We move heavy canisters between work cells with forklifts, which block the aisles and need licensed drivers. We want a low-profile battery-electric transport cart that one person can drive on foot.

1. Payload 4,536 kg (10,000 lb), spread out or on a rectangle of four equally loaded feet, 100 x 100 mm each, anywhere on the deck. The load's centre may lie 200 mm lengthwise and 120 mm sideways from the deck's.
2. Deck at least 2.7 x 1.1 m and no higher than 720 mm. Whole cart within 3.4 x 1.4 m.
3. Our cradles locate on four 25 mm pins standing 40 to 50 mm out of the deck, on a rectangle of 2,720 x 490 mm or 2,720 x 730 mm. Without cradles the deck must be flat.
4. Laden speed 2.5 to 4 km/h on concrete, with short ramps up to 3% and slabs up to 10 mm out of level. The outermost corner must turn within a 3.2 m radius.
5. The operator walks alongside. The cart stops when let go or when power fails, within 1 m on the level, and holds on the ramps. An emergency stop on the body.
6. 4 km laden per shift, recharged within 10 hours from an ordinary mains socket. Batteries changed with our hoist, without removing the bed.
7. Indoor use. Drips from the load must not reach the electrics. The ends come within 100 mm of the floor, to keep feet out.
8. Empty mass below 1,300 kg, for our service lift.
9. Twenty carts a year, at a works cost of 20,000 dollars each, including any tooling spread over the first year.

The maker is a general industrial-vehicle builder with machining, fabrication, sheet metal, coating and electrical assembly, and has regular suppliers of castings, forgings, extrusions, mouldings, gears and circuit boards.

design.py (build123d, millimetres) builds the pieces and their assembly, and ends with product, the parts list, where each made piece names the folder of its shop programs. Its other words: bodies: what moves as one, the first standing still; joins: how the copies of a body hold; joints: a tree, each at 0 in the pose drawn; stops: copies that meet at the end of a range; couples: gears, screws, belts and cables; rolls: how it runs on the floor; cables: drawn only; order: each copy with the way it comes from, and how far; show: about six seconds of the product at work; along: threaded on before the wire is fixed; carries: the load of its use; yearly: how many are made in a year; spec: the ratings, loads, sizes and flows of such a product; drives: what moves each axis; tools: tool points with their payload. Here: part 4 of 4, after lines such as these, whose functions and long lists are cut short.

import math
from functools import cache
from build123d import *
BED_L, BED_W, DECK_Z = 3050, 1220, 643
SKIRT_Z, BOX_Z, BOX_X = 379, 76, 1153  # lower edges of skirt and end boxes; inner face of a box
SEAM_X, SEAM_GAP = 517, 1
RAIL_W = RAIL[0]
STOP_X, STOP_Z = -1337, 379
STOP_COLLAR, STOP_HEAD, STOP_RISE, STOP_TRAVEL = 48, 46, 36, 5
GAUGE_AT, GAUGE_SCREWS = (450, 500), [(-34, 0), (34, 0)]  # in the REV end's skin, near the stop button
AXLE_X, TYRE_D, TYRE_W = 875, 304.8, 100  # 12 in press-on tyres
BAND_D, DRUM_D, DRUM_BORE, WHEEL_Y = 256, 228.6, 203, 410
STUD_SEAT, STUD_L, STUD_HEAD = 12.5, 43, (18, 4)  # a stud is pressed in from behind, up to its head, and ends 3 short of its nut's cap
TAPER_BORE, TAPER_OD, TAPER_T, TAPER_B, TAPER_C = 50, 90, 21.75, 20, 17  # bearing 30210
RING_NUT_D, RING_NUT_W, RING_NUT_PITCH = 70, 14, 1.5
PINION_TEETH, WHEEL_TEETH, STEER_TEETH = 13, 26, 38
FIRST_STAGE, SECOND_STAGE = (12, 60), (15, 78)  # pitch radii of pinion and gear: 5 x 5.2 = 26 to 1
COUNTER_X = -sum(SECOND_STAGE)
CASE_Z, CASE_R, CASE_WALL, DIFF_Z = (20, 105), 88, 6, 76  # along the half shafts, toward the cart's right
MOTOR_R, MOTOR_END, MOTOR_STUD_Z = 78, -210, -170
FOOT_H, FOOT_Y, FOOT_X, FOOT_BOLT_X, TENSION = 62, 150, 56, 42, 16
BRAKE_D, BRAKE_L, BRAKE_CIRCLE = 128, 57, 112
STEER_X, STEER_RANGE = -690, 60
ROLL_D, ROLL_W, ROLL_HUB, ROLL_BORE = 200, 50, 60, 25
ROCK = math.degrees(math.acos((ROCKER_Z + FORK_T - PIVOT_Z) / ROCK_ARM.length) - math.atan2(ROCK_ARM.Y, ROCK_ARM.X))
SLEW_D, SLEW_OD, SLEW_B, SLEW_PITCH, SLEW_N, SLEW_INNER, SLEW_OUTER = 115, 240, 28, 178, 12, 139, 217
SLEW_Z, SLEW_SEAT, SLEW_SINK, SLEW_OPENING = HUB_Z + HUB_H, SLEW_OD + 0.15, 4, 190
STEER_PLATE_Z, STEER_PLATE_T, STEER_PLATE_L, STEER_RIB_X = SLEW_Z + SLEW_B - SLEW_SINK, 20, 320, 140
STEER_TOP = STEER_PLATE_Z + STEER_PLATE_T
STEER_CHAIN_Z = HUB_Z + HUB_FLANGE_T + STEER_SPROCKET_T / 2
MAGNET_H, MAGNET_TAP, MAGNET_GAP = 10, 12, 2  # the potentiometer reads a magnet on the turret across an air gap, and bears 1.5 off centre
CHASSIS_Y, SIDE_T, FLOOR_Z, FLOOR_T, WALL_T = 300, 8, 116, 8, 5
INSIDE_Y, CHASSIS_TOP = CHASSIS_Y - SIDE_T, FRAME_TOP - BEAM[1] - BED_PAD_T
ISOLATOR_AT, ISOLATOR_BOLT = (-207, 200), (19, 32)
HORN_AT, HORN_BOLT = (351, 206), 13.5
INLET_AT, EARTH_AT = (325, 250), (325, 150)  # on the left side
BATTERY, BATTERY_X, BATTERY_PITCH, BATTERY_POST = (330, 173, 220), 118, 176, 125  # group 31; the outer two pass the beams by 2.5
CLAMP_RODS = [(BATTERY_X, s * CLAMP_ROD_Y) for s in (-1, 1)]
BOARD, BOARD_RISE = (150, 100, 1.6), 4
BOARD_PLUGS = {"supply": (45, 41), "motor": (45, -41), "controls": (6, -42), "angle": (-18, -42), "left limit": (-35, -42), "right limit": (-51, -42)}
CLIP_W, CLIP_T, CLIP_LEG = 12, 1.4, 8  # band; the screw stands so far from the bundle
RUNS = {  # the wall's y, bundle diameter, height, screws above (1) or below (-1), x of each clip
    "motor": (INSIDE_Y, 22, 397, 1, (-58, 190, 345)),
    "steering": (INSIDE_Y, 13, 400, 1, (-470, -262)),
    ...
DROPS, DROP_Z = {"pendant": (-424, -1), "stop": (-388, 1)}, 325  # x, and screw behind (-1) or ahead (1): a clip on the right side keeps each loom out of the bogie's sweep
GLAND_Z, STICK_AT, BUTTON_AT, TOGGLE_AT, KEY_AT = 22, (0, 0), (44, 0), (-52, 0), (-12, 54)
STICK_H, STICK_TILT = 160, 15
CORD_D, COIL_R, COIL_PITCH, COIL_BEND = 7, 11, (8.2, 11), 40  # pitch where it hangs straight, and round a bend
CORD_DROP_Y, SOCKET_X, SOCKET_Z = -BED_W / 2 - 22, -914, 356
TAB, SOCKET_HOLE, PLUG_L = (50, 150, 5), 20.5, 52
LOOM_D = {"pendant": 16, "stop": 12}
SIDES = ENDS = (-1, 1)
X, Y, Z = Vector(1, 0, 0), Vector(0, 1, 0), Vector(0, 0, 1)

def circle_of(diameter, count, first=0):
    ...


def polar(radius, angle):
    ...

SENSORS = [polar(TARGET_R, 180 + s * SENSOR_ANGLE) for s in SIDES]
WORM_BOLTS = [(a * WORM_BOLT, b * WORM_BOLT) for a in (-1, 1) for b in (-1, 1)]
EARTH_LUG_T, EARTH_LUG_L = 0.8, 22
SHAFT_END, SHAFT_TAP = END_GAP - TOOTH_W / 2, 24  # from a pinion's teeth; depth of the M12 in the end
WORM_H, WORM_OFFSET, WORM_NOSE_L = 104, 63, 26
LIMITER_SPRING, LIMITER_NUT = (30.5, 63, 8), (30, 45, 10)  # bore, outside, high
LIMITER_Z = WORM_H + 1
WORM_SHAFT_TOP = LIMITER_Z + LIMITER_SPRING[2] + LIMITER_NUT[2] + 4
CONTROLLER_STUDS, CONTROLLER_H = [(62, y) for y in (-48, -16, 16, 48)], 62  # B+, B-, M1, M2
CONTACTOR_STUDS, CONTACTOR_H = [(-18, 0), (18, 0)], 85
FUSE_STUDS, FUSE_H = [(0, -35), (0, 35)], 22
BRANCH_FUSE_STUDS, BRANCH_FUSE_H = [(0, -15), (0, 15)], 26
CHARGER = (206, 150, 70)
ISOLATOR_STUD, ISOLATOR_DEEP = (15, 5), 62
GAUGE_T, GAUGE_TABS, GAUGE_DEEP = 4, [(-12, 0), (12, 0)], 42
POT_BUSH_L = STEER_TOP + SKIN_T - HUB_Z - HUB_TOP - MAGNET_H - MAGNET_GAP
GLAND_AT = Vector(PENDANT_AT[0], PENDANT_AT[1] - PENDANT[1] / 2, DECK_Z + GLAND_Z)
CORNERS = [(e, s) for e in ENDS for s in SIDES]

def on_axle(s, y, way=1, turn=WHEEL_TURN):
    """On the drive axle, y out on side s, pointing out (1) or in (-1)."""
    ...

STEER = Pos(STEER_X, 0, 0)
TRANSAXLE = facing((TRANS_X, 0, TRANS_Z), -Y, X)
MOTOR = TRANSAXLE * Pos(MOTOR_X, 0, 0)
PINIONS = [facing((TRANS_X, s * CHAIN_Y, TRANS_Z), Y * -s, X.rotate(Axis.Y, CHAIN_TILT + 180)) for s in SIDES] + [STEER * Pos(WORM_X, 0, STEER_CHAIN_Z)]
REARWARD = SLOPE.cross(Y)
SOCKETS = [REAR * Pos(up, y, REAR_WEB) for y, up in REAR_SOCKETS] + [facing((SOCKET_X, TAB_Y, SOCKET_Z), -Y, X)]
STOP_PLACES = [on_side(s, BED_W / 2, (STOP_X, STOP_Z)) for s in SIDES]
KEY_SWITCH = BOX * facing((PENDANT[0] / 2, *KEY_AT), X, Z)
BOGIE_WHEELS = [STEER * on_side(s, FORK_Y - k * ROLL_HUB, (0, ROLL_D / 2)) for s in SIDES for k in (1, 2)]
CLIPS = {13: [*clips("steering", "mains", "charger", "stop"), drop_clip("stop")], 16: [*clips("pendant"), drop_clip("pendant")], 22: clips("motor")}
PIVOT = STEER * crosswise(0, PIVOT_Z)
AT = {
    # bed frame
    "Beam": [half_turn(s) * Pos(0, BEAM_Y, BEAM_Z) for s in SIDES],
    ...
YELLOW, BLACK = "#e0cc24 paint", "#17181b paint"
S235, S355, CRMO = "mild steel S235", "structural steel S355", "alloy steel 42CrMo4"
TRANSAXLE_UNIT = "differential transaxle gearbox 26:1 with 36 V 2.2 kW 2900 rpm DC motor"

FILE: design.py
GEARMOTOR_UNIT = "DC motor 36 V 250 W with self-locking worm gearbox 500:1, 168 N m, with built-in friction torque limiter set to 260 N m"
BRAKE_UNIT = "spring-applied brake 16 N m, 36 V 0.8 A, bore 20, with flange and lockable hand release"
SLEW_UNIT = "bolted crossed roller bearing 115 x 240 x 28, static 135 kN"
TAPER_UNIT = "taper roller bearing 30210, 50 x 90 x 21.75"
TYRE_UNIT = "press-on polyurethane tyre 12 x 4 x 9 in on steel band, 1500 kg"
ROLL_UNIT = "heavy-duty Vulkollan wheel 200 x 50 on cast iron, ball bearings, bore 25, 1000 kg"
STOP_UNIT = "emergency stop button 22 mm, 46 mm head, twist release, 2 NC, 6 A"
STICK_UNIT = "two-axis Hall joystick 5 V, two steering channels, hand-sensing dead-man grip, spring return, IP65"
POT_UNIT = "contactless Hall potentiometer 5 V, 360 deg, two opposed channels, for a separate magnet, IP67"
SOCKET_UNIT, STOP_SOCKET_UNIT = "keyed circular panel socket M20 x 1, 12 poles, 5 A", "keyed circular panel socket M20 x 1, 7 poles, 10 A"  # neither takes the other's plug
SENSOR_UNIT = "inductive limit switch M18 x 1, 8 mm, 10 to 60 V, NC"
ISOLATOR_UNIT = "battery isolator switch 48 V 250 A with key"
GAUGE_UNIT, INLET_UNIT = "battery discharge gauge 36 V, 52 mm", "panel mains inlet 250 V 15 A with earth"
BUTTON_UNIT, TOGGLE_UNIT, KEY_UNIT = "push button 22 mm, 38 mm cap, 1 NO, 48 V 3 A", "toggle switch M12, off-on, 48 V 3 A", "key switch 16 mm, off-on, 48 V 3 A"
GLAND_UNIT = "cable gland M16 x 1.5 with clamp jaws and lock nut, 5 to 10 mm"


def copies(*names):
    return [f"{name}-{k + 1}" for name in names for k in range(len(AT[name]))]


def on(s, *names, axis="Y"):
    """The copies that lie to one side, or with axis X toward one end."""
    return [f"{name}-{k + 1}" for name in names for k, at in enumerate(AT[name]) if getattr(at.position, axis) * s > 1]


def at_end(e, *names):
    return on(e, *names, axis="X")


def at_corner(e, s, *names):
    return [copy for copy in on(s, *names) if copy in at_end(e, *names)]


def made(material, finish, *names, **more):
    return {name: {"folder": name.lower().replace(" ", "_"), "material": material, "finish": finish, **more} for name in names}


def standard(size, finish, *names):
    return {name: {"bought": size, "finish": finish} for name in names}


def unit(name, material, finish, grams, *threads):
    return {"bought": name, "material": material, "finish": finish, "grams": grams, **({"threads": [t for group in threads for t in group]} if threads else {})}


def thread(male, d, pitch, start, end, points=((0, 0),)):
    """Threads along z, at each of the points."""
    return [{"male": male, "d": d, "pitch": pitch, "from": [x, y, start], "to": [x, y, end]} for x, y in points]


def panel_nut(name, material, d, pitch, high, grams):
    return unit(name, material, "steel" if material == "brass" else "black plastic", grams, thread(False, d, pitch, 0, high))


SHAFT_THREAD = thread(False, 12, 1.75, SHAFT_END, SHAFT_END + SHAFT_TAP)
PIECES = {
    **made(S355, YELLOW, "Beam", "Pin sleeve", "Cheek", "Middle deck", "End deck", "Deck rib", "Edge rib"),
    **made(S235, YELLOW, "Top rail", "Skirt rail", "End rail", "Corner post", "Inner post", "Hanger", "Side sill", "Cross sill", "Middle sill", "Stay", "Centre member", "Seam member", "Cross member", "Box member",
           "Centre outrigger", "Outrigger", "Beam cap", "Outrigger cap", "Bed pad", "Socket tab", "Middle skin", "Corner skin", "Stop skin", "End skin", "Gauge skin",
           "Stop guard", "Stop cover", "Pendant cover", "Pendant base", "Member plate", "Beam boss", "Tyre guard", "Tyre guard return"),
    **made(S235, BLACK, "Floor", "Bulkhead", "Front plate", "Jack lug", "Chain hood", "Chassis pad", "Stop post", "Ring cover", "Chain guard", "Guard wall",
           "Pinion trough", "Rear panel", "Battery clamp", "Fork tie", "Splash wall", "Steering ledge"),
    **made(S355, BLACK, "Right side", "Left side", "Cross tube", "Tail ring", "Shelf", "Steering plate", "Steering rib", "Bogie plate", "Bogie rib", "Outer fork", "Inner fork",
           "Wheel drum", "Wheel disc", "Fork top", "Rear lug", "Front lug"),
    **made(S355, "blackened steel", "Axle housing", "Turret hub", "Steering sprocket", "End washer"),
    **made(S355, "steel", "Cone spacer"),
    **made(CRMO, "blackened steel", "Guide pin", "Stub axle", "Bogie axle", "Pivot pin"),
    **made("aluminium 6061-T6", "aluminium", "Heat plate"),
    **made("aluminium 5052-H32", "aluminium", "Bay lid"),
    **made("FR4", "green", "Steering board"),
    **made("foam", "black rubber", "Battery liner"),
    **standard("ISO10642 M5x12", "yellow zinc steel", "Deck screw"),
    **standard("ISO7380 M5x10", "blackened steel", "Side screw", "End screw", "Clip screw", "Bay lid screw"),
    **standard("ISO7380 M6x12", "blackened steel", "Ring cover screw"),
    **standard("ISO7380 M5x12", "blackened steel", "Tyre guard screw"),
    **standard("ISO7040 M20", "blackened steel", "Bogie nut", "Pivot nut"),
    **{name: {"bought": size, "finish": "zinc steel"} for name, size in {
        "Mount washer": "ISO7089 M16", "Mount bolt": "ISO4017 M16x40", "Stop guard screw": "ISO7380 M4x12", "Stop guard nut": "ISO10511 M4", "Stop cover nut": "CLINCH M5", "Stop cover screw": "ISO7380 M5x10",
        "Housing screw": "ISO4762 M12x25", "End bolt": "ISO4017 M12x25", "Wheel nut": "DIN1587 M12", "Brake screw": "ISO4762 M6x70", "Jack screw": "ISO4017 M10x50",
        "Steering jack screw": "ISO4017 M10x70", "Jack nut": "ISO4032 M10", "Rod nut": "ISO4032 M8", "Rear washer": "ISO7089 M8", "Gauge nut": "ISO10511 M4",
        "Earth bolt": "ISO4017 M6x25", "Earth nut": "ISO4032 M6", "Earth lock nut": "ISO7040 M6", "Member screw": "ISO4762 M12x25", "Ledge screw": "ISO4762 M12x40", "Ledge washer": "ISO7089 M12",
        "Transaxle washer": "ISO7089 M10", "Transaxle bolt": "ISO4017 M10x30", "Chain guard nut": "CLINCH M6", "Guard screw": "ISO4762 M6x16", "Trough screw": "ISO4762 M6x12",
        "Sprocket screw": "ISO4762 M8x20", "Ring screw": "ISO4762 M8x35", "Turret screw": "ISO4762 M8x90", "Gearmotor washer": "ISO7089 M8", "Gearmotor bolt": "ISO4017 M8x35", "Rear bolt": "ISO4017 M8x25",
        "Rear nut": "ISO7040 M8", "Heat plate screw": "ISO4762 M6x16", "Device screw": "ISO4762 M5x12", "Board screw": "ISO4762 M4x12", "Isolator bolt": "ISO4017 M6x20", "Horn bolt": "ISO4017 M8x16",
        "Charger screw": "ISO4762 M5x12", "Clamp rod": "ROD M8x250", "Clamp nut": "ISO7040 M8", "Gauge screw": "ISO7380 M4x16", "Pendant nut": "CLINCH M4", "Pendant screw": "ISO7380 M4x8"}.items()},
    **{name: unit("large washer ISO 7093 M20 x 60", "steel", "zinc steel", 78) for name in ("Bogie washer", "Pivot washer")},
    "Pivot bush": unit("flanged bronze bush with graphite plugs 40 x 50 x 25, flange 65 x 5", "phosphor bronze", "bronze", 205),
    "Wheel stud": unit("press-in wheel stud M12 x 43, knurled, class 10.9", "steel", "zinc steel", 45, thread(True, 12, 1.75, STUD_L, 18)),
    "Grease nipple": unit("grease nipple DIN 71412 A M6", "steel", "zinc steel", 3, thread(True, 6, 1, 0, -5.5)),
    "Seal sleeve": unit("hardened and ground inner ring IR 50 x 60 x 25", "bearing steel 100Cr6", "ground steel", 166),
    "Thermal pad": unit("self-adhesive insulating thermal gap pad 46 x 36 x 5, 3 W/mK", "silicone", "grey rubber", 22),
    "Terminal boot": unit("battery terminal boot for 25 mm2 cable", "rubber", "black rubber", 6),
    "Pinion washer": unit("large or penny washer ISO7093 M12, 37 x 3, zinc steel", "mild steel", "zinc steel", 22.2),
    "Guard washer": unit("large or penny washer ISO7093 M6, 18 x 1.6, zinc steel", "mild steel", "zinc steel", 2.8),
    "Lock washer": unit("spring lock washer M12, DIN 127 B, 12.2 x 21.1 x 2.5", "zinc steel", "zinc steel", 4),
    **{name: unit(f"nylon P-clip {d} mm, 12 wide, M5, black", "PA6", "black plastic", grams) for name, d, grams in (("Small clip", 13, 1.4), ("Loom clip", 16, 1.6), ("Large clip", 22, 2.1))},
    "Earth lug": unit("crimp ring terminal for 1.5 to 2.5 mm2, M6", "copper", "tin", 1.5),
    "Board spacer": unit("spacer sleeve 4.3 x 8 x 4, nylon", "PA6", "white plastic", 0.2),
    "Axle key": unit("parallel key DIN6885 AB 12 x 8 x 56, steel C45", "steel C45", "bright steel", 41),
    "Pinion key": unit("parallel key DIN6885 AB 8 x 7 x 40, steel C45", "steel C45", "bright steel", 17),
    "Brake key": unit("parallel key DIN6885 A 6 x 6 x 20, steel C45", "steel C45", "bright steel", 5),
    "Ring nut": unit("self-locking slotted ring nut M50 x 1.5", "steel", "zinc steel", 190, thread(False, TAPER_BORE, RING_NUT_PITCH, 0, RING_NUT_W)),
    "Bearing cup": unit(TAPER_UNIT, "bearing steel 100Cr6", "ground steel", 178),
    "Bearing cone": unit(TAPER_UNIT, "bearing steel 100Cr6", "ground steel", 362),
    **{name: unit("rotary shaft seal 60 x 95 x 10, type A, nbr", "rubber NBR", "black rubber", 70) for name in ("Outer seal", "Inner seal")},
    "Tyre": unit(TYRE_UNIT, "polyurethane", "#1d64a0 plastic", 2400),
    "Tyre band": unit(TYRE_UNIT, "steel", "#6c7f8e paint", 5200),
    "Bogie wheel centre": unit(ROLL_UNIT, "cast iron", "#7b8690 paint", 2989),
    "Bogie wheel tread": unit(ROLL_UNIT, "polyurethane", "#66717a plastic", 392),
    "Bogie wheel bearings": unit(ROLL_UNIT, "bearing steel", "steel", 299),
    "Slewing outer ring": unit(SLEW_UNIT, "bearing steel", "ground steel", 3971),
    "Slewing inner ring": unit(SLEW_UNIT, "bearing steel", "ground steel", 2829, thread(False, 8, 1.25, 0, SLEW_B, circle_of(SLEW_INNER, SLEW_N))),
    "Pinion": unit("sprocket 12B-1, 13 teeth, bore 30, two keyways 8", "steel C45", "steel", 740),
    "Wheel sprocket": unit("sprocket 12B-1, 26 teeth, hub on both sides, bore 40, two keyways 12", "steel C45", "steel", 2700),
    "Drive chain": unit("endless drive chain 12B-1, 50 pitches, with joining link", "steel", "grey steel", 1190),
    "Steering chain": unit("endless drive chain 12B-1, 54 pitches, with joining link", "steel", "grey steel", 1290),
    "Transaxle case": unit(TRANSAXLE_UNIT, "aluminium A380", "cast aluminium", 5900,
                           [{"male": False, "d": 10, "pitch": 1.5, "from": [e * FOOT_BOLT_X, FOOT_H, s * FOOT_Y], "to": [e * FOOT_BOLT_X, FOOT_H - 22, s * FOOT_Y]} for e, s in CORNERS]),
    "Differential": unit(TRANSAXLE_UNIT, "steel", "steel", 3400),
    "Countershaft": unit(TRANSAXLE_UNIT, "steel", "steel", 1800),
    "Right half shaft": unit(TRANSAXLE_UNIT, "steel", "steel", 1150, SHAFT_THREAD),
    "Left half shaft": unit(TRANSAXLE_UNIT, "steel", "steel", 2300, SHAFT_THREAD),
    "Motor stator": unit(TRANSAXLE_UNIT, "steel", BLACK, 11000, thread(False, 6, 1, MOTOR_END, MOTOR_END + 14, circle_of(BRAKE_CIRCLE, 3, 30))),
    "Motor armature": unit(TRANSAXLE_UNIT, "steel", "copper", 7000),
    "Brake body": unit(BRAKE_UNIT, "steel", "zinc steel", 3200),
    "Brake disc": unit(BRAKE_UNIT, "aluminium", "dark grey plastic", 255),
    "Gearmotor": unit(GEARMOTOR_UNIT, "aluminium A380", "#b8321e paint", 9000, thread(False, 8, 1.25, 0, 18, WORM_BOLTS)),
    "Gearmotor shaft": unit(GEARMOTOR_UNIT, "steel", "steel", 2450, SHAFT_THREAD, thread(True, LIMITER_NUT[0], 1.5, *[STEER_TOP + z - STEER_CHAIN_Z for z in (WORM_SHAFT_TOP, LIMITER_Z)])),
    "Limiter springs": unit(GEARMOTOR_UNIT, "steel", "blackened steel", 130),
    "Limiter nut": unit(GEARMOTOR_UNIT, "steel", "zinc steel", 60, thread(False, LIMITER_NUT[0], 1.5, 0, LIMITER_NUT[2])),
    "Potentiometer": unit(POT_UNIT, "aluminium", "blue plastic", 16, thread(True, 10, 0.75, 0, -POT_BUSH_L)),
    "Sensor magnet": unit("position magnet in a hexagon screw M8", "stainless steel 303", "steel", 14, thread(True, 8, 1.25, 0, 3 - MAGNET_TAP)),
    "Potentiometer nut": panel_nut(POT_UNIT, "brass", 10, 0.75, 2.5, 2),
    "Limit switch": unit(SENSOR_UNIT, "brass", "nickel", 60, thread(True, 18, 1, 0, 60)),
    "Limit switch nut": panel_nut(SENSOR_UNIT, "brass", 18, 1, 4, 8),
    "Battery": unit("sealed lead-acid deep-cycle battery 12 V 115 Ah, group 31, with handles", "PP", "#2c2f33 plastic", 31500),
    "Controller": unit("DC traction motor controller 36 V 200 A with brake, contactor and horn outputs, and enable and speed-limit inputs", "aluminium", "black paint", 1700),
    "Contactor": unit("line contactor 100 A continuous, 300 A peak, coil 36 V 0.3 A", "steel", "grey plastic", 400),
    "Main fuse": unit("fuse holder with ANL fuse 80 V 150 A", "PBT", "black plastic", 150),
    "Branch fuse": unit("fuse holder with MIDI fuse 58 V 30 A", "PBT", "black plastic", 40),
    "Steering fuse": unit("fuse holder with blade fuse 58 V 15 A", "PBT", "black plastic", 40),
    "Fuse block": unit("blade fuse block 58 V, 4 ways: 3 A, 3 A, 3 A, 1 A", "PBT", "black plastic", 90),
    "Charger": unit("on-board battery charger 36 V 15 A 650 W, 120 or 230 V, fused, with drive inhibit", "aluminium", "aluminium", 3200),
    "Isolator": unit(ISOLATOR_UNIT, "PA6", "black plastic", 260, thread(False, 6, 1, 0, -14, [(e * ISOLATOR_BOLT[0], ISOLATOR_BOLT[1]) for e in ENDS])),
    "Isolator key": unit(ISOLATOR_UNIT, "PA6", "#c9b520 plastic", 45),
    "Horn": unit("disc horn 36 V 1 A", "steel", "black paint", 240, thread(False, 8, 1.25, 0, 12, [(e * HORN_BOLT, 0) for e in ENDS])),
    "Gauge": unit(GAUGE_UNIT, "ABS", "black plastic", 85),
    "Mains inlet": unit(INLET_UNIT, "PA6", "black plastic", 55, thread(True, 40, 1.5, 0, -40)),
    "Inlet nut": panel_nut(INLET_UNIT, "PA6", 40, 1.5, 6, 5),
    **{name: unit(size, "brass", "black plastic", 35, thread(True, 20, 1, 0, -22), thread(True, 20, 1, 3, 13)) for name, size in (("Socket", SOCKET_UNIT), ("Stop socket", STOP_SOCKET_UNIT))},
    "Socket nut": panel_nut(SOCKET_UNIT, "brass", 20, 1, 4, 6),
    "Stop socket nut": panel_nut(STOP_SOCKET_UNIT, "brass", 20, 1, 4, 6),
    **{name: unit(f"keyed circular cable plug M20 x 1, {poles}, with clamp for {cord} mm", "PA6", "black plastic", 30, thread(False, 20, 1, 3, 13.2))
       for name, poles, cord in (("Plug", "12 poles, 5 A", CORD_D), ("Loom plug", "12 poles, 5 A", LOOM_D["pendant"]), ("Stop plug", "7 poles, 10 A", LOOM_D["stop"]))},
    "Stop body": unit(STOP_UNIT, "PA6", "black plastic", 25, thread(True, 22, 1.5, 0, -13)),
    "Stop head": unit(STOP_UNIT, "PA6", "#b5321a plastic", 18),
    "Stop nut": panel_nut(STOP_UNIT, "PA6", 22, 1.5, 6, 4),
    "Stop contacts": unit(STOP_UNIT, "PA6", "grey plastic", 28),
    "Joystick base": unit(STICK_UNIT, "PA6", "black plastic", 110, thread(True, 40, 1.5, 0, -20)),
    "Joystick": unit(STICK_UNIT, "PA6", "black plastic", 120),
    "Joystick nut": panel_nut(STICK_UNIT, "PA6", 40, 1.5, 5, 5),
    "Horn button": unit(BUTTON_UNIT, "PA6", "black plastic", 14, thread(True, 22, 1.5, 0, -14)),
    "Horn button cap": unit(BUTTON_UNIT, "PA6", "black plastic", 7),
    "Horn button nut": panel_nut(BUTTON_UNIT, "PA6", 22, 1.5, 4, 2),
    "Toggle body": unit(TOGGLE_UNIT, "PA6", "steel", 18, thread(True, 12, 0.75, 0, 9)),
    "Toggle lever": unit(TOGGLE_UNIT, "brass", "chrome", 3),
    "Toggle nut": panel_nut(TOGGLE_UNIT, "brass", 12, 0.75, 2.5, 1),
    "Key switch": unit(KEY_UNIT, "zinc", "chrome", 25, thread(True, 16, 1, 0, -14)),
    "Switch key": unit(KEY_UNIT, "brass", "brass", 10),
    "Key switch nut": panel_nut(KEY_UNIT, "brass", 16, 1, 3, 3),
    "Gland": unit(GLAND_UNIT, "PA6", "black plastic", 7, thread(True, 16, 1.5, 0, -8)),
    "Gland nut": panel_nut(GLAND_UNIT, "PA6", 16, 1.5, 4, 1),
    "Coiled cord": unit("coiled cord, polyurethane, 12 x 0.25 mm2, 3 m drawn out", "rubber", "black rubber", 280),
}

PIECES["Floor"]["threads"] = thread(False, 8, 1.25, 0, FLOOR_T, CLAMP_RODS)
PIECES["Steering plate"]["threads"] = thread(False, 18, 1, 0, STEER_PLATE_T, SENSORS)


def pairs(kind, ones, others):
    return [[a, b, kind] for a in ones for b in others]


def each(kind, ones, others):
    return [[a, b, kind] for a, b in zip(ones, others)]


SIDE_PLATE = {-1: ["Right side-1"], 1: ["Left side-1"]}
MEMBERS = ("Seam member", "Cross member", "Box member")
OUTRIGGERS = ("Centre outrigger", "Outrigger")
RIBS = [(copy, at.position.X) for name in ("Deck rib", "Edge rib") for copy, at in zip(copies(name), AT[name])]
PANEL_RIBS = {panel: [copy for copy, x in RIBS if low < x < high] for panel, low, high in (("End deck-1", -BED_L, -SEAM_X), ("Middle deck-1", -SEAM_X, SEAM_X), ("End deck-2", SEAM_X, BED_L))}
JOINS = [  # welds are MIG fillets
    *pairs("weld", copies("Beam"), copies(*MEMBERS)),
    *pairs("weld", copies("Centre member"), copies("Member plate")),
    *[join for panel, ribs in PANEL_RIBS.items() for join in pairs("weld", [panel], ribs)],
    *[join for e in ENDS for join in pairs("weld", at_end(e, "End rail"), at_end(e, "Beam cap"))],
    *pairs("weld", copies("Top rail"), copies("End rail")),
    *[join for s in SIDES for join in (
        *pairs("weld", on(s, "Beam"), on(s, *OUTRIGGERS, "Beam cap", "Beam boss", "Pin sleeve", "Bed pad", "Socket tab")),
        *each("weld", on(s, *OUTRIGGERS), on(s, "Outrigger cap")),
        *pairs("weld", on(s, "Top rail"), on(s, "Outrigger cap", "Inner post", "Hanger")),
        *pairs("weld", on(s, "Skirt rail"), on(s, "Inner post", "Hanger")))],
    *[join for e, s in CORNERS for join in (
        *pairs("weld", at_corner(e, s, "Corner post"), at_end(e, "End rail") + at_corner(e, s, "Side sill") + at_end(e, "Cross sill")[1:]),
        *pairs("weld", at_corner(e, s, "Inner post"), at_corner(e, s, "Side sill") + at_end(e, "Cross sill")[:1]),
        *pairs("weld", at_corner(e, s, "Side sill"), at_end(e, "Middle sill")),
        *pairs("weld", at_corner(e, s, "Stay"), at_end(e, "Box member") + at_end(e, "Cross sill")[:1]))],
    *pairs("weld", copies("Right side", "Left side"), copies("Floor", "Bulkhead", "Cross tube", "Front plate", "Splash wall")),
    *pairs("weld", copies("Floor"), copies("Bulkhead")),
    *pairs("weld", copies("Cheek"), copies("Cross tube")),
    *pairs("weld", copies("Steering plate"), copies("Steering rib") + copies("Stop post")[:2]),
    *[join for s in SIDES for join in pairs("weld", SIDE_PLATE[s], on(s, "Chassis pad", "Tail ring", "Chain hood", "Steering ledge"))],
    *each("weld", copies("Right side", "Left side"), copies("Shelf")),
    *each("weld", copies("Shelf"), copies("Jack lug")),
    *pairs("weld", copies("Bogie plate"), copies("Rear lug", "Front lug") + copies("Stop post")[2:]),
    *each("weld", 2 * copies("Fork top"), copies("Outer fork", "Inner fork")),
    *pairs("weld", copies("Inner fork", "Fork top"), copies("Bogie rib")),
    *each("press", copies("Bogie rib"), copies("Pivot bush")),
    *[join for s in SIDES for join in pairs("weld", on(s, "Outer fork", "Inner fork"), on(s, "Fork tie"))],
    *each("weld", copies("Wheel drum", "Chain guard"), copies("Wheel disc", "Guard wall")),
    *[join for s in SIDES for join in (
        *pairs("press", on(s, "Axle housing"), on(s, "Bearing cup", "Outer seal", "Inner seal")),
        *pairs("press", on(s, "Stub axle"), on(s, "Bearing cone")[:1] + on(s, "Wheel stud")),
        *pairs("press", on(s, "Wheel drum"), on(s, "Tyre band")),
        *pairs("press", on(s, "Chain guard"), on(s, "Chain guard nut")))],
    *[join for s in SIDES for join in (
        *pairs("press", on(s, "Stop cover"), on(s, "Stop cover nut")),
        *pairs("weld", on(s, "Tyre guard"), on(s, "Tyre guard return")))],
    *pairs("press", copies("Pendant base"), copies("Pendant nut")),
    ["Battery liner-1", "Floor-1", "glue"], ["Thermal pad-1", "Heat plate-1", "glue"],
    *each("press", [battery for battery in copies("Battery") for _ in ENDS], copies("Terminal boot")),
    *each("rests", copies("Guide pin"), copies("Pin sleeve")[::2]),
    ["Pendant base-1", "End deck-1", "rests"],
    ["Coiled cord-1", "Gland-1", "clamp"], ["Coiled cord-1", "Plug-1", "clamp"],
]

NAME = {-1: "right", 1: "left"}
WHEEL_PIECES = ("Stub axle", "Bearing cone", "Cone spacer", "Seal sleeve", "Ring nut", "Axle key", "Wheel sprocket", "End washer", "Wheel stud", "Wheel drum", "Wheel disc", "Tyre", "Tyre band", "Wheel nut")


def pinion_keys(k):
    return copies("Pinion key")[2 * k - 2:2 * k]


BODIES = {
    "frame": copies("Floor"),
    **{f"{NAME[s]} wheel": [*on(s, *WHEEL_PIECES), f"Lock washer-{k}", f"End bolt-{k}"] for k, s in enumerate(SIDES, 1)},
    **{body: [*copies(*shaft), f"Pinion-{k}", *pinion_keys(k), f"Pinion washer-{k}", f"Lock washer-{k + 2}", f"End bolt-{k + 2}"]
       for k, (body, *shaft) in enumerate((("right half shaft", "Right half shaft"), ("left half shaft", "Left half shaft"), ("steering pinion", "Gearmotor shaft", "Limiter springs", "Limiter nut")), 1)},
    "differential": copies("Differential"), "countershaft": copies("Countershaft"), "motor": copies("Motor armature", "Brake key", "Brake disc"),
    "bogie": copies("Bogie plate", "Rear lug", "Front lug", "Pivot pin", "Pivot washer", "Pivot nut", "Turret hub", "Steering sprocket", "Sprocket screw", "Slewing inner ring", "Turret screw", "Sensor magnet")
    + copies("Stop post")[2:],
    "rocker": copies("Bogie rib", "Pivot bush", "Fork top", "Outer fork", "Inner fork", "Fork tie", "Bogie wheel bearings", "Bogie axle", "Bogie washer", "Bogie nut"),
    **{f"bogie wheel {k}": [f"Bogie wheel centre-{k}", f"Bogie wheel tread-{k}"] for k in (1, 2, 3, 4)},
    "joystick": copies("Joystick"), "toggle": copies("Toggle lever"), "horn button": copies("Horn button cap"), "key": copies("Switch key"),
    "isolator key": copies("Isolator key"), **{f"{NAME[s]} stop button": on(s, "Stop head") for s in SIDES},
}


def joint(name, kind, at, axis, carrier="frame", moves=None, **more):
    return {"name": name, "type": kind, "on": carrier, "moves": moves or name, "at": list(at.position), "axis": list(axis), **more}


JOINTS = [
    *[joint(f"{NAME[s]} wheel", "hinge", on_axle(s, WHEEL_Y + TYRE_W), Y) for s in SIDES],
    joint("steering", "hinge", STEER * Pos(0, 0, SLEW_Z + SLEW_B / 2), Z, moves="bogie", range=[-STEER_RANGE, STEER_RANGE]),
    joint("rocker", "hinge", PIVOT, X, "bogie", range=[-ROCK, ROCK], holds_by="load"),  # the floor sets it: 12 up or down at each fork
    *[joint(f"bogie wheel {k}", "hinge", at * Pos(0, 0, ROLL_HUB / 2), Y, "rocker") for k, at in enumerate(BOGIE_WHEELS, 1)],
    *[joint(f"{NAME[s]} half shaft", "hinge", at, Y) for s, at in zip(SIDES, PINIONS)],
    joint("differential", "hinge", TRANSAXLE * Pos(0, 0, DIFF_Z), Y),
    joint("countershaft", "hinge", TRANSAXLE * Pos(COUNTER_X, 0, DIFF_Z), Y),
    joint("motor", "hinge", MOTOR, Y),
    joint("steering pinion", "hinge", PINIONS[2], Z),
    joint("joystick", "ball", AT["Joystick"][0], Z, range=[-STICK_TILT, STICK_TILT], holds_by="hand"),
    joint("toggle", "hinge", AT["Toggle lever"][0], X, range=[0, 20], holds_by=copies("Toggle body", "Toggle lever")),
    joint("horn button", "slide", AT["Horn button"][0], -Z, range=[0, 2.5], holds_by="hand"),  # its own spring returns it
    joint("key", "hinge", KEY_SWITCH, X, range=[0, 90], holds_by=copies("Key switch", "Switch key")),
    joint("isolator key", "hinge", AT["Isolator"][0], Y, range=[0, 90], holds_by=copies("Isolator", "Isolator key")),
    *[joint(f"{NAME[s]} stop button", "slide", at, Y * -s, range=[0, STOP_TRAVEL], holds_by=on(s, "Stop body", "Stop head")) for s, at in zip(SIDES, STOP_PLACES)],
]
STOPS = [{"joint": "rocker", "at": s * ROCK, "between": [top, "Bogie plate-1"]} for s, top in zip(SIDES, copies("Fork top"))]
COUPLES = [
    {"follows": "right half shaft", "drive": "right wheel", "ratio": WHEEL_TEETH / PINION_TEETH, "between": ["Pinion-1", "Wheel sprocket-1"], "belt": "Drive chain-1"},
    {"follows": "differential", "drive": "right half shaft", "ratio": 1, "between": ["Differential-1", "Right half shaft-1"], "unit": True},
    {"follows": "left half shaft", "drive": "differential", "ratio": 1, "between": ["Left half shaft-1", "Differential-1"], "unit": True},
    {"follows": "left wheel", "drive": "left half shaft", "ratio": PINION_TEETH / WHEEL_TEETH, "between": ["Wheel sprocket-2", "Pinion-2"], "belt": "Drive chain-2"},
    {"follows": "countershaft", "drive": "differential", "ratio": -SECOND_STAGE[1] / SECOND_STAGE[0], "between": ["Countershaft-1", "Differential-1"], "unit": True},
    {"follows": "motor", "drive": "countershaft", "ratio": -FIRST_STAGE[1] / FIRST_STAGE[0], "between": ["Motor armature-1", "Countershaft-1"], "unit": True},
    {"follows": "steering pinion", "drive": "steering", "between": ["Pinion-3", "Steering sprocket-1"], "belt": "Steering chain-1"},
]
# Steering: 168 N m (260 at peak) x 38 / 13 x 0.97; 6 rpm at the pinion. At 42% efficiency the worm locks, and holds the angle.
# A blow on one fork slips the gearbox's limiter at 260 N m, 780 about the steering axis. With its nut slackened, the bogie can be barred round by hand.
DRIVES = [
    {"joint": "right wheel", "by": ["Motor stator-1", "Motor armature-1"], "rated": 326, "peak": 860, "speed": 334, "brake": True},
    {"joint": "steering", "by": ["Gearmotor-1", "Gearmotor shaft-1"], "rated": 476, "peak": 737, "speed": 12},
]

def put(what, way=None, travel=None, **more):
    """One step: copies, or a group by its name, and the way that they come from."""
    step = {"put": [f"@{what}"] if isinstance(what, str) else list(what), **more}
    return {**step, "from": list(way), "travel": travel} if way else step


def both_sides(names, travel, way=1):
    """On each side in turn, from outside (1) or from the middle (-1)."""
    return [put(on(s, name), Y * s * way, travel) for s in SIDES for name in names]


def group(name, *steps):
    return {"group": name, "steps": list(steps)}


def pinion_steps(k):
    """Keys, sprocket, washers and bolt onto a shaft's end."""
    return [put(step, -Plane(PINIONS[k - 1]).z_dir, 50) for step in (pinion_keys(k), [f"Pinion-{k}"], [f"Pinion washer-{k}"], [f"Lock washer-{k + 2}"], [f"End bolt-{k + 2}"])]


def clip_steps(wall):
    """The clips on the wall at that y, and their screws."""
    here = [abs(at.position.Y - wall) < 1 for places in CLIPS.values() for at in places]
    path = [list(Y * -math.copysign(45, wall)), list(Z * 200)]
    return [put([copy for copy, chosen in zip(copies(*names), here) if chosen], path=path) for names in (("Small clip", "Loom clip", "Large clip"), ("Clip screw",))]


ORDER = [
    # weldments
    group("steering deck", put(copies("Steering plate")), put(copies("Stop post")[:2], -Z, 80), put(copies("Steering rib"), Z, 100)),
    group("chassis", put(copies("Floor")), put(copies("Bulkhead"), Z, 200), put(copies("Right side"), -Y, 100), put(copies("Left side"), Y, 100), put(copies("Cross tube"), Y, 800),
          put(copies("Front plate"), X, 60), put(copies("Shelf"), Z, 200), put(copies("Jack lug"), -Z, 200), put(copies("Chain hood"), -Z, 220), put(copies("Splash wall", "Steering ledge"), Z, 150),
          put(copies("Chassis pad"), Z, 60), *both_sides(["Tail ring", "Cheek"], 60)),
    group("bogie frame", put(copies("Bogie plate")), put(copies("Stop post")[2:], Z, 70), put(copies("Rear lug", "Front lug"), -Z, 120)),
    group("rocker frame", put(["Inner fork-1"]), put(copies("Bogie rib"), Y, 40), put(["Inner fork-2"], Y, 40), *both_sides(["Fork tie", "Outer fork"], 150), put(copies("Fork top"), Z, 40)),
    group("lift-out member", put(copies("Centre member")), *both_sides(["Member plate"], 20)),
    *[group(f"panel {k}", put([panel]), put(ribs, -Z, 60)) for k, (panel, ribs) in enumerate(PANEL_RIBS.items(), 1)],
    *[group(f"{NAME[s]} wheel centre", put(on(s, "Wheel drum")), put(on(s, "Wheel disc"), Y * s, 80)) for s in SIDES],
    group("bed frame", put(["Beam-1"]), put(copies(*MEMBERS), Y, 100), put(["Beam-2"], Y, 100), put(copies("Pin sleeve"), Z, 150), put(copies("Bed pad"), -Z, 40), put(copies("Socket tab"), -Y, 40),
          *both_sides(["Beam boss"], 100),
          *[put(on(s, *OUTRIGGERS), Y * s, 100) for s in SIDES], *both_sides(["Outrigger cap", "Top rail"], 60), *[put(at_end(e, name), X * e, 60) for e in ENDS for name in ("Beam cap", "End rail")],
          put(copies("Inner post"), -Z, 100), put(copies("Corner post"), -Z, 100), put(copies("Hanger"), -Z, 400), put(copies("Skirt rail"), -Z, 400), put(copies("Side sill"), -Z, 80),
          put(copies("Cross sill", "Middle sill"), -Z, 80), put(copies("Stay"), -Z, 560)),
    # drive axles: each hub is built and set on the bench, and a tube through the housing backs the outer cone's ring under the press
    put("chassis"),
    *[step for k, s in enumerate(SIDES, 1) for step in (
        group(f"{NAME[s]} studded axle", put(on(s, "Stub axle")), put(on(s, "Wheel stud"), Y * -s, 50)),
        group(f"{NAME[s]} hub", put(on(s, "Axle housing")), put(on(s, "Bearing cup")[:1], Y * s, 50), put(on(s, "Bearing cup")[1:], Y * -s, 60),
              put(on(s, "Bearing cone")[:1], Y * s, 50), put(on(s, "Outer seal"), Y * s, 20), put(f"{NAME[s]} studded axle", Y * s, 320), put(on(s, "Cone spacer"), Y * -s, 290),
              put(on(s, "Bearing cone")[1:], Y * -s, 130), put(on(s, "Seal sleeve"), Y * -s, 110), put(on(s, "Inner seal"), Y * -s, 100), put(on(s, "Ring nut"), Y * -s, 90)),
        put(f"{NAME[s]} hub", Y * s, 200), put(on(s, "Housing screw"), Y * s, 170), put(on(s, "Grease nipple"), X, 20), put(on(s, "Axle key"), Y * -s, 70),
        put(on(s, "Wheel sprocket"), Y * -s, 70), put(on(s, "End washer"), Y * -s, 20), put([f"Lock washer-{k}"], Y * -s, 20), put([f"End bolt-{k}"], Y * -s, 40))],
    # transaxle and chains
    group("transaxle", put(copies("Transaxle case", "Differential", "Countershaft", "Right half shaft", "Left half shaft", "Motor stator", "Motor armature")),
          put(copies("Brake key"), X, 12), *pinion_steps(1), *pinion_steps(2)),
    put("transaxle", -Z, 260), put(copies("Transaxle washer"), Z, 160), put(copies("Transaxle bolt"), Z, 180), put(copies("Drive chain"), in_place="wound"),
    put(copies("Brake body", "Brake disc"), path=[list(Y * 110), list(-Z * 260)]), put(copies("Brake screw"), Y, 80),
    *[step for k, s in enumerate(SIDES, 1) for step in (group(f"{NAME[s]} jack", put([f"Jack screw-{k}"]), put([f"Jack nut-{k}"], -X, 50)), put(f"{NAME[s]} jack", path=[list(X * 45), list(-Z * 220)]))],
    *[step for s in SIDES for step in (
        group(f"{NAME[s]} chain guard", put(on(s, "Chain guard")), put(on(s, "Guard wall"), Y * -s, 20), put(on(s, "Chain guard nut"), path=[list(-X * 10), list(Z * 120)])),
        put(f"{NAME[s]} chain guard", -Z, 230))],
    *[put(copies(name)[k::2], way, travel) for name in ("Guard washer", "Guard screw") for k, way, travel in ((0, -Z, 200), (1, X, 30))],
    # rear panel and steering
    put("steering deck", path=[list(-Z * 90), list(-X * 600)]), put(copies("Ledge washer"), -Z, 60), put(copies("Ledge screw"), -Z, 80),
    put(copies("Rear panel"), path=[list(-X * 130), list(-Z * 200)]), put(copies("Rear washer"), -X, 80), *both_sides(["Rear bolt"], 30),
    *[put(on(s, "Rear nut"), path=[list(Y * -s * 15), list(X * 70), list(Z * 320)]) for s in SIDES],
    put(["Socket-1", "Stop socket-1"], REARWARD, 30), put(["Socket nut-1", "Stop socket nut-1"], path=[list(-REARWARD * 30), list(X * 90), list(Z * 320)]),
    put(copies("Slewing outer ring", "Slewing inner ring"), -Z, 80), put(copies("Ring screw"), -Z, 80),
    group("steering jack", put(copies("Steering jack screw")), put(["Jack nut-3"], -X, 40)), put("steering jack", path=[list(X * 30), list(Z * 80)]),
    put(copies("Gearmotor", "Gearmotor shaft", "Limiter springs", "Limiter nut"), Z, 150), put(copies("Gearmotor washer"), -Z, 60), put(copies("Gearmotor bolt"), -Z, 80), *pinion_steps(3),
    group("turret", put(copies("Turret hub")), put(copies("Steering sprocket"), Z, 60), put(copies("Sprocket screw"), Z, 60), put(copies("Sensor magnet"), Z, 20)),
    group("bogie", put("bogie frame"), put("turret", Z, 60)),
    group("rocker", put("rocker frame"), *[put([bush], X * e, 30) for e, bush in zip(ENDS, copies("Pivot bush"))],
          *[put([f"Bogie wheel centre-{k}", f"Bogie wheel tread-{k}", f"Bogie wheel bearings-{k}"], -Z, 200) for k in (1, 2, 3, 4)],
          *both_sides(["Bogie axle"], 185, -1), *both_sides(["Bogie washer", "Bogie nut"], 40)),
    put("bogie", -Z, 300), put(copies("Turret screw"), -Z, 260), put(copies("Steering chain"), in_place="wound"), put(copies("Pinion trough"), -Z, 300), put(copies("Trough screw"), -Z, 300),
    put("rocker", -Z, 200), put(copies("Pivot pin"), -X, 320), put(copies("Pivot washer"), X, 40), put(copies("Pivot nut"), X, 40),
    group("angle sensor", put(copies("Ring cover")), put(copies("Potentiometer"), Z, 50), put(copies("Potentiometer nut"), -Z, 50)),
    put("angle sensor", Z, 120), put(copies("Ring cover screw"), Z, 80), put(copies("Limit switch"), Z, 110), put(copies("Limit switch nut"), Z, 80),
    # drive wheels
    *[step for s in SIDES for step in (
        group(f"{NAME[s]} drive wheel", put(f"{NAME[s]} wheel centre"), *[put([on(s, "Tyre")[k], on(s, "Tyre band")[k]], Y * s, 210) for k in (0, 1)]),
        put(f"{NAME[s]} drive wheel", Y * s, 190), put(on(s, "Wheel nut"), Y * s, 60))],
    # electrics
    group("electrics", put(copies("Heat plate")), put(copies("Controller", "Contactor", "Main fuse", "Branch fuse", "Steering fuse", "Fuse block"), Z, 30), put(copies("Device screw"), Z, 110),
          put(copies("Board spacer", "Thermal pad"), Z, 20), put(copies("Steering board"), Z, 20), put(copies("Board screw"), Z, 30)),
    put("electrics", Z, 360), put(copies("Heat plate screw"), Z, 320),
    put(copies("Isolator"), path=[list(Y * 20), list(Z * 300)]), put(copies("Isolator bolt"), -Y, 30), put(copies("Isolator key"), -Y, 40),
    put(copies("Horn"), Z, 280), put(copies("Horn bolt"), -Y, 30), put(copies("Mains inlet"), Y, 50), put(copies("Inlet nut"), path=[list(-Y * 36), list(Z * 260)]),
    put(copies("Earth bolt"), Y, 30), *[put(copies(name), path=[list(-Y * 20), list(-Z * 100)]) for name in ("Earth nut", "Earth lug", "Earth lock nut")],
    put(copies("Charger"), Z, 60), put(copies("Charger screw"), Z, 100),
    # for a change of batteries the middle deck, centre member and lid come off, the clamp is lifted off its rods and swung out, and a hoist takes each straight up between the beams
    put(copies("Battery liner"), Z, 330), put(copies("Clamp rod"), Z, 330), put(copies("Rod nut"), Z, 330), put(copies("Battery"), Z, 330), put(copies("Terminal boot"), Z, 100),
    put(copies("Battery clamp"), Z, 100), put(copies("Clamp nut"), Z, 100),
    *clip_steps(INSIDE_Y), *clip_steps(-INSIDE_Y),
    # bed
    put("bed frame", Z, 460), put(copies("Mount washer"), Z, 220), put(copies("Mount bolt"), Z, 240), *clip_steps(RUNS["stop"][0]),
    put(copies("Loom plug", "Stop plug"), REARWARD, 20), put(["Socket-2"], -Y, 30), put(["Socket nut-2"], Y, 25),
    put(copies("Bay lid"), Z, 260), put(copies("Bay lid screw"), Z, 230), put("lift-out member", Z, 130), *both_sides(["Member screw"], 40, -1),
    *[step for s in SIDES for step in (
        group(f"{NAME[s]} stop cover", put(on(s, "Stop cover")), put(on(s, "Stop cover nut"), Y * -s, 10)),
        group(f"{NAME[s]} stop panel", put(on(s, "Stop skin")), put(on(s, "Stop body", "Stop head"), Y * s, 20), put(on(s, "Stop nut"), Y * -s, 20), put(on(s, "Stop contacts"), Y * -s, 20),
              put(on(s, "Stop guard"), Y * s, 30), put(on(s, "Stop guard screw"), Y * s, 30), put(on(s, "Stop guard nut"), Y * -s, 20), put(f"{NAME[s]} stop cover", Y * -s, 60),
              put(on(s, "Stop cover screw"), Y * s, 20)),
        put(f"{NAME[s]} stop panel", Y * s, 80))],
    put(["Middle skin-1", "Corner skin-1"], -Y, 40), put(["Middle skin-2", "Corner skin-2"], Y, 40), *both_sides(["Side screw"], 20),
    *[step for s in SIDES for step in (
        group(f"{NAME[s]} tyre guard", put(on(s, "Tyre guard")), put(on(s, "Tyre guard return"), Y * -s, 40)),
        put(f"{NAME[s]} tyre guard", Y * s, 260), put(on(s, "Tyre guard screw"), Y * s, 20))],
    put(copies("Gauge skin"), -X, 20), put(copies("End skin"), X, 20), *[put(at_end(e, "End screw"), X * e, 20) for e in ENDS], put(copies("Gauge"), -X, 50), put(copies("Gauge screw"), -X, 20),
    put(copies("Gauge nut"), X, 20),
    *[put(f"panel {k}", Z, 70) for k in (1, 2, 3)], put(copies("Deck screw"), Z, 25), put(copies("Guide pin"), Z, 150),
    # pendant
    group("pendant lid", put(copies("Pendant cover")), put(copies("Joystick base", "Joystick"), Z, 60), put(copies("Joystick nut"), -Z, 100), put(copies("Horn button", "Horn button cap"), Z, 30),
          put(copies("Horn button nut"), -Z, 100), put(copies("Toggle body", "Toggle lever"), -Z, 125), put(copies("Toggle nut"), Z, 40), put(copies("Gland"), -Y, 15),
          put(copies("Gland nut"), path=[list(Y * 12), list(-Z * 40)])),
    group("pendant", put(copies("Pendant base")), *[put([copy for copy, (_, side) in zip(copies("Pendant nut"), CORNERS) if side == s], Y * -s, 10) for s in SIDES],
          put(copies("Key switch", "Switch key"), X, 35), put(copies("Key switch nut"), -X, 35), put("pendant lid", Z, 100),
          *[put([copy for copy, (_, side) in zip(copies("Pendant screw"), CORNERS) if side == s], Y * s, 15) for s in SIDES]),
    put("pendant", Z, 60), put(copies("Plug"), -Y, 20), put(copies("Coiled cord"), in_place="threaded"),
]


def cable(d, finish, *corners):
    """A cable on the frame, straight between its corners and bent round each at 3.5 diameters."""
    points = [Vector(p.position if isinstance(p, Location) else p) for p in corners]
    ways = [(b - a).normalized() for a, b in zip(points, points[1:])]
    through = [(points[0], ways[0])]
    for corner, a, b in zip(points[1:], ways, ways[1:]):
        back = 3.5 * d * math.tan(math.radians(a.get_angle(b)) / 2)
        through += [(corner - a * back, a), (corner + b * back, b)]
    through.append((points[-1], ways[-1]))
    return {"d": d, "finish": finish, "through": [["frame", [round(v, 1) for v in p], [round(v, 3) for v in way]] for p, way in through]}


def spot(name, x, y, z, k=0):
    return (AT[name][k] * Pos(x, y, z)).position


def level(point, z):
    return Vector(point.X, point.Y, z)


def arch(d, finish, start, end, z, *between):
    """Up from one terminal, along at height z, and down onto the other."""
    return cable(d, finish, start, level(start, z), *[(x, y, z) for x, y in between], level(end, z), end)


def lane(run, x, out=0, up=0):
    """A point on a run of clips; out from the wall and up are from the bundle's middle."""
    wall, d, z = RUNS[run][:3]
    return Vector(x, wall - math.copysign(d / 2 + CLIP_T + out, wall), z + up)


def drop(run):
    """A loom's way from the beam, down through its clip on the right side."""
    top = lane(run, DROPS[run][0])
    clip = Vector(top.X, RUNS[run][1] / 2 + CLIP_T - INSIDE_Y, DROP_Z)
    return top, level(top, DROP_Z + 80), clip + Z * 30, clip - Z * 25


def core(angle, turn_y, under, *rest):
    """One core of the coiled cord: out of its place in the gland, across the pendant's floor and up."""
    u, v = polar(2.4, angle)
    return cable(1.4, GREY, spot("Gland", u, v, 0), *[spot("Pendant base", x, y, GLAND_Z + v) for x, y in ((u, turn_y), under)], *rest)


RED, DARK, GREY = "red rubber", "black rubber", "grey rubber"
B_PLUS, B_MINUS, M1, M2 = [spot("Controller", x, y, CONTROLLER_H + 16) for x, y in CONTROLLER_STUDS]
CONTACTOR_IN, CONTACTOR_OUT = [spot("Contactor", x, y, CONTACTOR_H + 15) for x, y in CONTACTOR_STUDS]
FUSE_OUT, FUSE_IN = [spot("Main fuse", x, y, FUSE_H + 18) for x, y in FUSE_STUDS]
AUXILIARY_OUT, AUXILIARY_IN, CHARGE_IN, CHARGE_OUT = [spot("Branch fuse", x, y, BRANCH_FUSE_H, k) for k in (0, 1) for x, y in BRANCH_FUSE_STUDS]
STEER_IN, STEER_OUT = [spot("Steering fuse", x, y, BRANCH_FUSE_H) for x, y in BRANCH_FUSE_STUDS]
ISOLATOR_IN, ISOLATOR_OUT = [spot("Isolator", e * ISOLATOR_STUD[0], ISOLATOR_STUD[1], -ISOLATOR_DEEP) for e in ENDS]
MOTOR_1, MOTOR_2 = [spot("Motor stator", e * 25, 96, MOTOR_STUD_Z) for e in ENDS]
LOGIC = [spot("Controller", -55, y, CONTROLLER_H + 12) for y in range(-36, 37, 9)]
FUSED = [spot("Fuse block", x, 0, 32) for x in (-27, -9, 9, 27)]
BOARD_SUPPLY, BOARD_MOTOR, BOARD_CONTROLS, *BOARD_SENSORS = [spot("Steering board", *at, BOARD[2]) for at in BOARD_PLUGS.values()]
SENSOR_LEADS = [spot("Potentiometer", 0, 0, 15), spot("Limit switch", 0, 0, 72), spot("Limit switch", 0, 0, 72, 1)]
GEARMOTOR_LEAD = spot("Gearmotor", WORM_OFFSET, 200, WORM_H / 2 + 66)
CHARGER_LEADS = [spot("Charger", -CHARGER[0] / 2, y, 32) for y in (-45, -20, 5, 45)]  # inhibit, minus, plus, mains
BRAKE_PLUS, BRAKE_MINUS = [spot("Brake body", 30, -56.6, z) for z in (39, 45)]
HORN_PLUS, HORN_MINUS = [spot("Horn", e * 6, 0, 32) for e in ENDS]
EARTH_LEAD = spot("Earth lug", EARTH_LUG_L, 0, 2.6)
GAUGE_MINUS, GAUGE_PLUS = [spot("Gauge", x, y, -GAUGE_DEEP) for x, y in GAUGE_TABS]
PACK_PLUS, PACK_MINUS = spot("Battery", -BATTERY_POST - 9, 0, BATTERY[2] + 8), spot("Battery", BATTERY_POST, 9, BATTERY[2] + 8, 2)
BRANCH = Vector(-1255, -GAUGE_AT[0], STOP_Z)  # where the gauge's leads leave the stop button's loom
LOOM = [(at * Pos(0, 0, PLUG_L)).position for at in SOCKETS]
INSIDE = [(at * Pos(0, 0, -22)).position for at in SOCKETS]
STOP_PINS = [(SOCKETS[1] * Pos(5, e * 4, -22)).position for e in ENDS]  # of the stop button's second contact

# Rails
# 36 V traction, 76 A rated and 200 A peak: three batteries in series > 150 A slow fuse > isolator > contactor > controller B+; B- returns direct; all 25 mm2. No pole is on the frame.
# 36 V steering, 9 A rated and 14 A peak: from behind the contactor > 15 A fuse > steering board, and back to B-; 2.5 mm2.
# 36 V auxiliary, from behind the isolator > 30 A fuse > fuse block: 3 A brake, 3 A controller logic and stop loop, 3 A horn, 1 A gauge (by the stop socket).
# 12 V 0.5 A and 5 V 0.1 A, made on the steering board from the stop loop: gate drivers and limit switches; processor, joystick and potentiometer.
# 120 or 230 V mains, 6 A: inlet > charger > 36 V 15 A > 30 A fuse > pack, and back by B-; its inhibit wire blocks the controller. The inlet's earth has its own stud on the chassis.
# Loads and sensors
# Traction motor: controller M1 and M2. Contactor coil, 0.3 A: stop loop > coil > controller output; when the loop opens, it freewheels through a diode on the steering board.
# Brake coil, 0.8 A: fuse block > stop socket > both stop buttons' second contacts > coil > controller output. Any of the three sets the brake.
# Horn, 1 A: fuse block > horn > controller's horn output, which the pendant's button switches.
# Steering motor: the steering board's bridge, 2 x 2.5 mm2; a shunt in the motor's own lead holds it to 14 A. Potentiometer (two channels) and both limit switches: a plug each on that board.
# Joystick (supply, return, travel, two steering channels, dead-man grip), speed toggle, horn button and key switch: 12 cores, coiled cord > bed loom > first rear socket > controller logic plug > steering board.
# Steering board to controller: READY on its enable input, only while the grip is held and the steering is sound; SPEED on its speed-limit input, 3.2 km/h within 10 deg of straight,
# falling to 0.8 km/h at lock (0.7 m/s at the outer corner), and 0.5 km/h while the bogie is over 10 deg behind the stick. A broken lead reads as stop, or as the lowest speed.
# Stop buttons: bed loom > stop socket, with the left button in series through a cable from the right one; their first contacts lie in series with key switch and contactor coil. Pressed, either cuts both drives at the contactor, the steering's gate supply, and the brake coil.
# Leads that run together are tied between the clips; the ties and the crimped lugs are left out, and thin leads share a sheath
CABLES = [
    # power
    cable(10, DARK, spot("Battery", BATTERY_POST, 9, BATTERY[2] + 8), spot("Battery", -BATTERY_POST, 9, BATTERY[2] + 8, 1)),
    cable(10, DARK, spot("Battery", BATTERY_POST, -9, BATTERY[2] + 8, 1), spot("Battery", -BATTERY_POST, -9, BATTERY[2] + 8, 2)),
    cable(10, RED, PACK_PLUS, PACK_PLUS - X * 44, level(FUSE_IN, PACK_PLUS.Z), FUSE_IN),
    cable(10, RED, FUSE_OUT, level(FUSE_OUT, ISOLATOR_IN.Z), ISOLATOR_IN),
    cable(10, RED, ISOLATOR_OUT, ISOLATOR_OUT + Y * 45, level(ISOLATOR_OUT + Y * 45, 278), level(CONTACTOR_IN, 278), CONTACTOR_IN),
    arch(10, RED, CONTACTOR_OUT, B_PLUS, 265),
    cable(10, DARK, B_MINUS, level(B_MINUS, 385), (110, 235, 385), PACK_MINUS + Y * 50, PACK_MINUS),
    *[cable(10, finish, stud, level(stud, lane("motor", 0, 0, up).Z), lane("motor", stud.X, 1.5, up), lane("motor", end.X, 1.5, up), level(end, lane("motor", 0, 0, up).Z), end)
      for finish, stud, end, up in ((RED, M1, MOTOR_2, 5.2), (DARK, M2, MOTOR_1, -5.2))],
    # brake
    cable(3, RED, FUSED[0], level(FUSED[0], 290), (-258, 200, 290), (-258, -200, 290), STOP_PINS[1] - REARWARD * 32, STOP_PINS[1]),
    *[cable(3, finish, *start, lane("motor", -120, -7.5, up), lane("motor", 484, -7.5, up), level(end, 335), end) for finish, start, up, end in (
        (RED, (STOP_PINS[0], STOP_PINS[0] - REARWARD * 36, (-250, -250, 330), (-250, 240, 380)), 1.6, BRAKE_PLUS), (DARK, (LOGIC[7], level(LOGIC[7], 395)), -1.6, BRAKE_MINUS))],
    # auxiliaries
    cable(6, RED, CONTACTOR_IN + Vector(0, -9, -8), level(AUXILIARY_IN, CONTACTOR_IN.Z - 8), AUXILIARY_IN),
    cable(6, RED, AUXILIARY_OUT, level(AUXILIARY_OUT, 310), (-242, -150, 310), (-242, 236, 310), (-242, 236, 138), spot("Fuse block", -40, 0, 14)),
    arch(3, RED, FUSED[3], LOGIC[6], 222, (-150, 150)),
    arch(3, RED, FUSED[1], LOGIC[4], 262, (-176, 120)),
    *[cable(2.5, finish, start, level(start, 410), lane("charger", -55, 4.6, up), lane("charger", end.X, 4.6, up), (end.X, -225, 370), (end.X, -225, end.Z), end)
      for finish, start, up, end in ((RED, FUSED[2], 1.3, HORN_PLUS), (DARK, LOGIC[8], -1.3, HORN_MINUS))],
    cable(5, GREY, LOGIC[0], level(LOGIC[0], 222), (-165, -62, 222), (-125, -62, 160), spot("Contactor", 0, 24, 36)),
    # steering
    cable(4, RED, CONTACTOR_OUT + Vector(9, 0, -8), CONTACTOR_OUT + Vector(27, 0, -8), (CONTACTOR_OUT.X + 27, STEER_IN.Y, CONTACTOR_OUT.Z - 8), level(STEER_IN, CONTACTOR_OUT.Z - 8), STEER_IN),
    arch(4, RED, STEER_OUT, BOARD_SUPPLY + X * 3.6, 300, (-88, -200), (-88, 150)),
    arch(4, DARK, B_MINUS + Vector(-6, 3, -5), BOARD_SUPPLY - X * 3.6, 235, (-140, 30), (-140, 150)),
    cable(8, DARK, BOARD_MOTOR, level(BOARD_MOTOR, 330), (-215, 279, 378), (-395, 279, 378), (-395, 252, 425), (-395, 252, 520), level(GEARMOTOR_LEAD, 520), GEARMOTOR_LEAD),
    arch(6, GREY, BOARD_CONTROLS, LOGIC[5], 250),
    *[cable(5, GREY, plug, level(plug, 300 + 4 * up), lane("steering", -235 - 1.5 * out, out, up), lane("steering", -500, out, up), (-560 - 3 * up, 170 - 6 * out, 455 + 4 * up), level(sensor, 455 + 4 * up), sensor)
      for plug, sensor, (out, up) in zip(BOARD_SENSORS, SENSOR_LEADS, ((-0.4, 3.4), (-2.8, -2), (2.8, -1.4)))],
    # mains and charger
    cable(12, DARK, spot("Mains inlet", 0, 0, -40), (INLET_AT[0], 205, INLET_AT[1]), (INLET_AT[0], 205, lane("mains", 0).Z), lane("mains", 410), lane("mains", 695), (695, 180, 440), (695, 45, 440), CHARGER_LEADS[3]),
    cable(3, "green rubber", spot("Mains inlet", 12, 10, -40), spot("Mains inlet", 12, 10, -56), (340, 236, EARTH_AT[1]), EARTH_LEAD + Vector(22, -24, 0), EARTH_LEAD + X * 22, EARTH_LEAD),
    *[cable(d, finish, lead, lead - X * back, lane("charger", lead.X - back - 50, out, up), *rest) for d, finish, lead, back, out, up, rest in (
        (6, RED, CHARGER_LEADS[2], 84, 0, 3.3, (lane("charger", CHARGE_IN.X, 0, 3.3), level(CHARGE_IN, 403), CHARGE_IN)),
        (6, DARK, CHARGER_LEADS[1], 68, 0, -3.3, (lane("charger", -76, 0, -3.3), (-76, -220, 372), (-76, B_MINUS.Y, 372), (-70, B_MINUS.Y, B_MINUS.Z - 9), B_MINUS + Vector(9, 0, -9))),
        (4, GREY, CHARGER_LEADS[0], 52, -4.3, 0, (lane("charger", LOGIC[3].X, -4.3), level(LOGIC[3], 400), LOGIC[3])))],
    cable(6, RED, CHARGE_OUT, level(CHARGE_OUT, 245), level(FUSE_IN + X * 34, 245), FUSE_IN + Vector(34, 0, -8), FUSE_IN + Vector(9, 0, -8)),
    # from the rear sockets to the controller, and the bed's two looms
    cable(6, DARK, INSIDE[0], (-262, INSIDE[0].Y, 140), (-262, -150, 140), (-262, -60, 245), level(LOGIC[1], 245), LOGIC[1]),
    cable(6, DARK, INSIDE[1], INSIDE[1] - REARWARD * 42, (-255, -120, 260), level(LOGIC[2], 260), LOGIC[2]),
    cable(LOOM_D["pendant"], DARK, INSIDE[2], level(lane("pendant", SOCKET_X), SOCKET_Z), lane("pendant", SOCKET_X), *drop("pendant"), LOOM[0] + REARWARD * 56, LOOM[0]),
    cable(LOOM_D["stop"], DARK, spot("Stop contacts", 19, 0, -26), (BRANCH.X, -571, STOP_Z), level(lane("stop", BRANCH.X), STOP_Z), lane("stop", BRANCH.X),
          *drop("stop"), LOOM[1] + REARWARD * 38, LOOM[1]),
    # from the right stop button to the left one, tied down along the middle sill
    cable(7, DARK, spot("Stop contacts", -19, 0, -26),
          *[level(spot("Stop contacts", -53, 0, -26, k), z) for k, z in ((0, STOP_Z), (0, BOX_Z + RAIL_W + 4), (1, BOX_Z + RAIL_W + 4), (1, STOP_Z))],
          spot("Stop contacts", -19, 0, -26, 1)),
    *[cable(2.5, finish, BRANCH + Y * k * 4, BRANCH + Vector(-60, k * 4, 0), tab + X * 40, tab) for k, finish, tab in ((1, DARK, GAUGE_MINUS), (-1, RED, GAUGE_PLUS))],
    # inside the pendant: the stick's six cores in a sleeve, and two leads to each switch
    cable(3, GREY, GLAND_AT, spot("Pendant base", 0, 0, GLAND_Z), spot("Joystick base", 0, 0, -55)),
    core(180, -42, (TOGGLE_AT[0], -9), spot("Toggle body", 0, -9, -20)),
    core(240, -34, (TOGGLE_AT[0], 9), spot("Toggle body", 0, 9, -20)),
    core(0, -38, (BUTTON_AT[0] + 6, 0), spot("Horn button", 6, 0, -22)),
    core(300, -30, (BUTTON_AT[0] - 6, 0), spot("Horn button", -6, 0, -22)),
    core(60, -43, (30, KEY_AT[0] - 4), spot("Pendant base", 30, KEY_AT[0] - 4, KEY_AT[1]), spot("Key switch", 0, 4, -28)),
    core(120, -35, (26, KEY_AT[0] + 4), spot("Pendant base", 26, KEY_AT[0] + 4, KEY_AT[1]), spot("Key switch", 0, -4, -28)),
]

PAYLOAD_KG = 4536
product = {
    "name": "Low-profile electric transport cart",
    "yearly": 20,
    "pieces": PIECES,
    "bodies": BODIES,
    "joins": JOINS,
    "joints": JOINTS,
    "stops": STOPS,
    "couples": COUPLES,
    "drives": DRIVES,
    "rolls": {"along": [1, 0, 0], "wheels": [*[[f"{NAME[s]} wheel", *on(s, "Tyre")] for s in SIDES], *[[f"bogie wheel {k}", f"Bogie wheel tread-{k}"] for k in (1, 2, 3, 4)]]},
    "tools": [{"on": "Middle deck-1", "at": [0, 0, DECK_Z], "payload_kg": PAYLOAD_KG}],
    # The load is spread, or stands on four feet of 100 x 100 anywhere on the deck (201 MPa at most). With its centre within 250 lengthwise and 150 sideways
    # of the deck's, the cart stays on its three points and no bogie wheel passes its 1,000 kg; centred, each carries 780.
    "carries": [{"on": copies("Middle deck", "End deck"), "newtons": round(PAYLOAD_KG * 9.81)}],
    "cables": CABLES,
    "order": ORDER,
    "show": [
        {"move": {"joystick.lean": STICK_TILT}, "seconds": 0.4},
        {"move": {"roll": 1200}, "seconds": 1.6},
        {"move": {"joystick.lean": 0, "joystick.tilt": STICK_TILT, "steering": STEER_RANGE}, "seconds": 1},
        {"move": {"joystick.tilt": -STICK_TILT, "steering": -STEER_RANGE}, "seconds": 1.2},
        {"move": {"joystick.tilt": 0, "joystick.lean": -STICK_TILT, "steering": 0}, "seconds": 0.8},
        {"move": {"roll": 0}, "seconds": 1.6},
        {"move": {"joystick.lean": 0}, "seconds": 0.4},
    ],
    "spec": {"grams": 1190000, "size": [BED_L, None, None], "volts": 36, "watts": 3100},
}
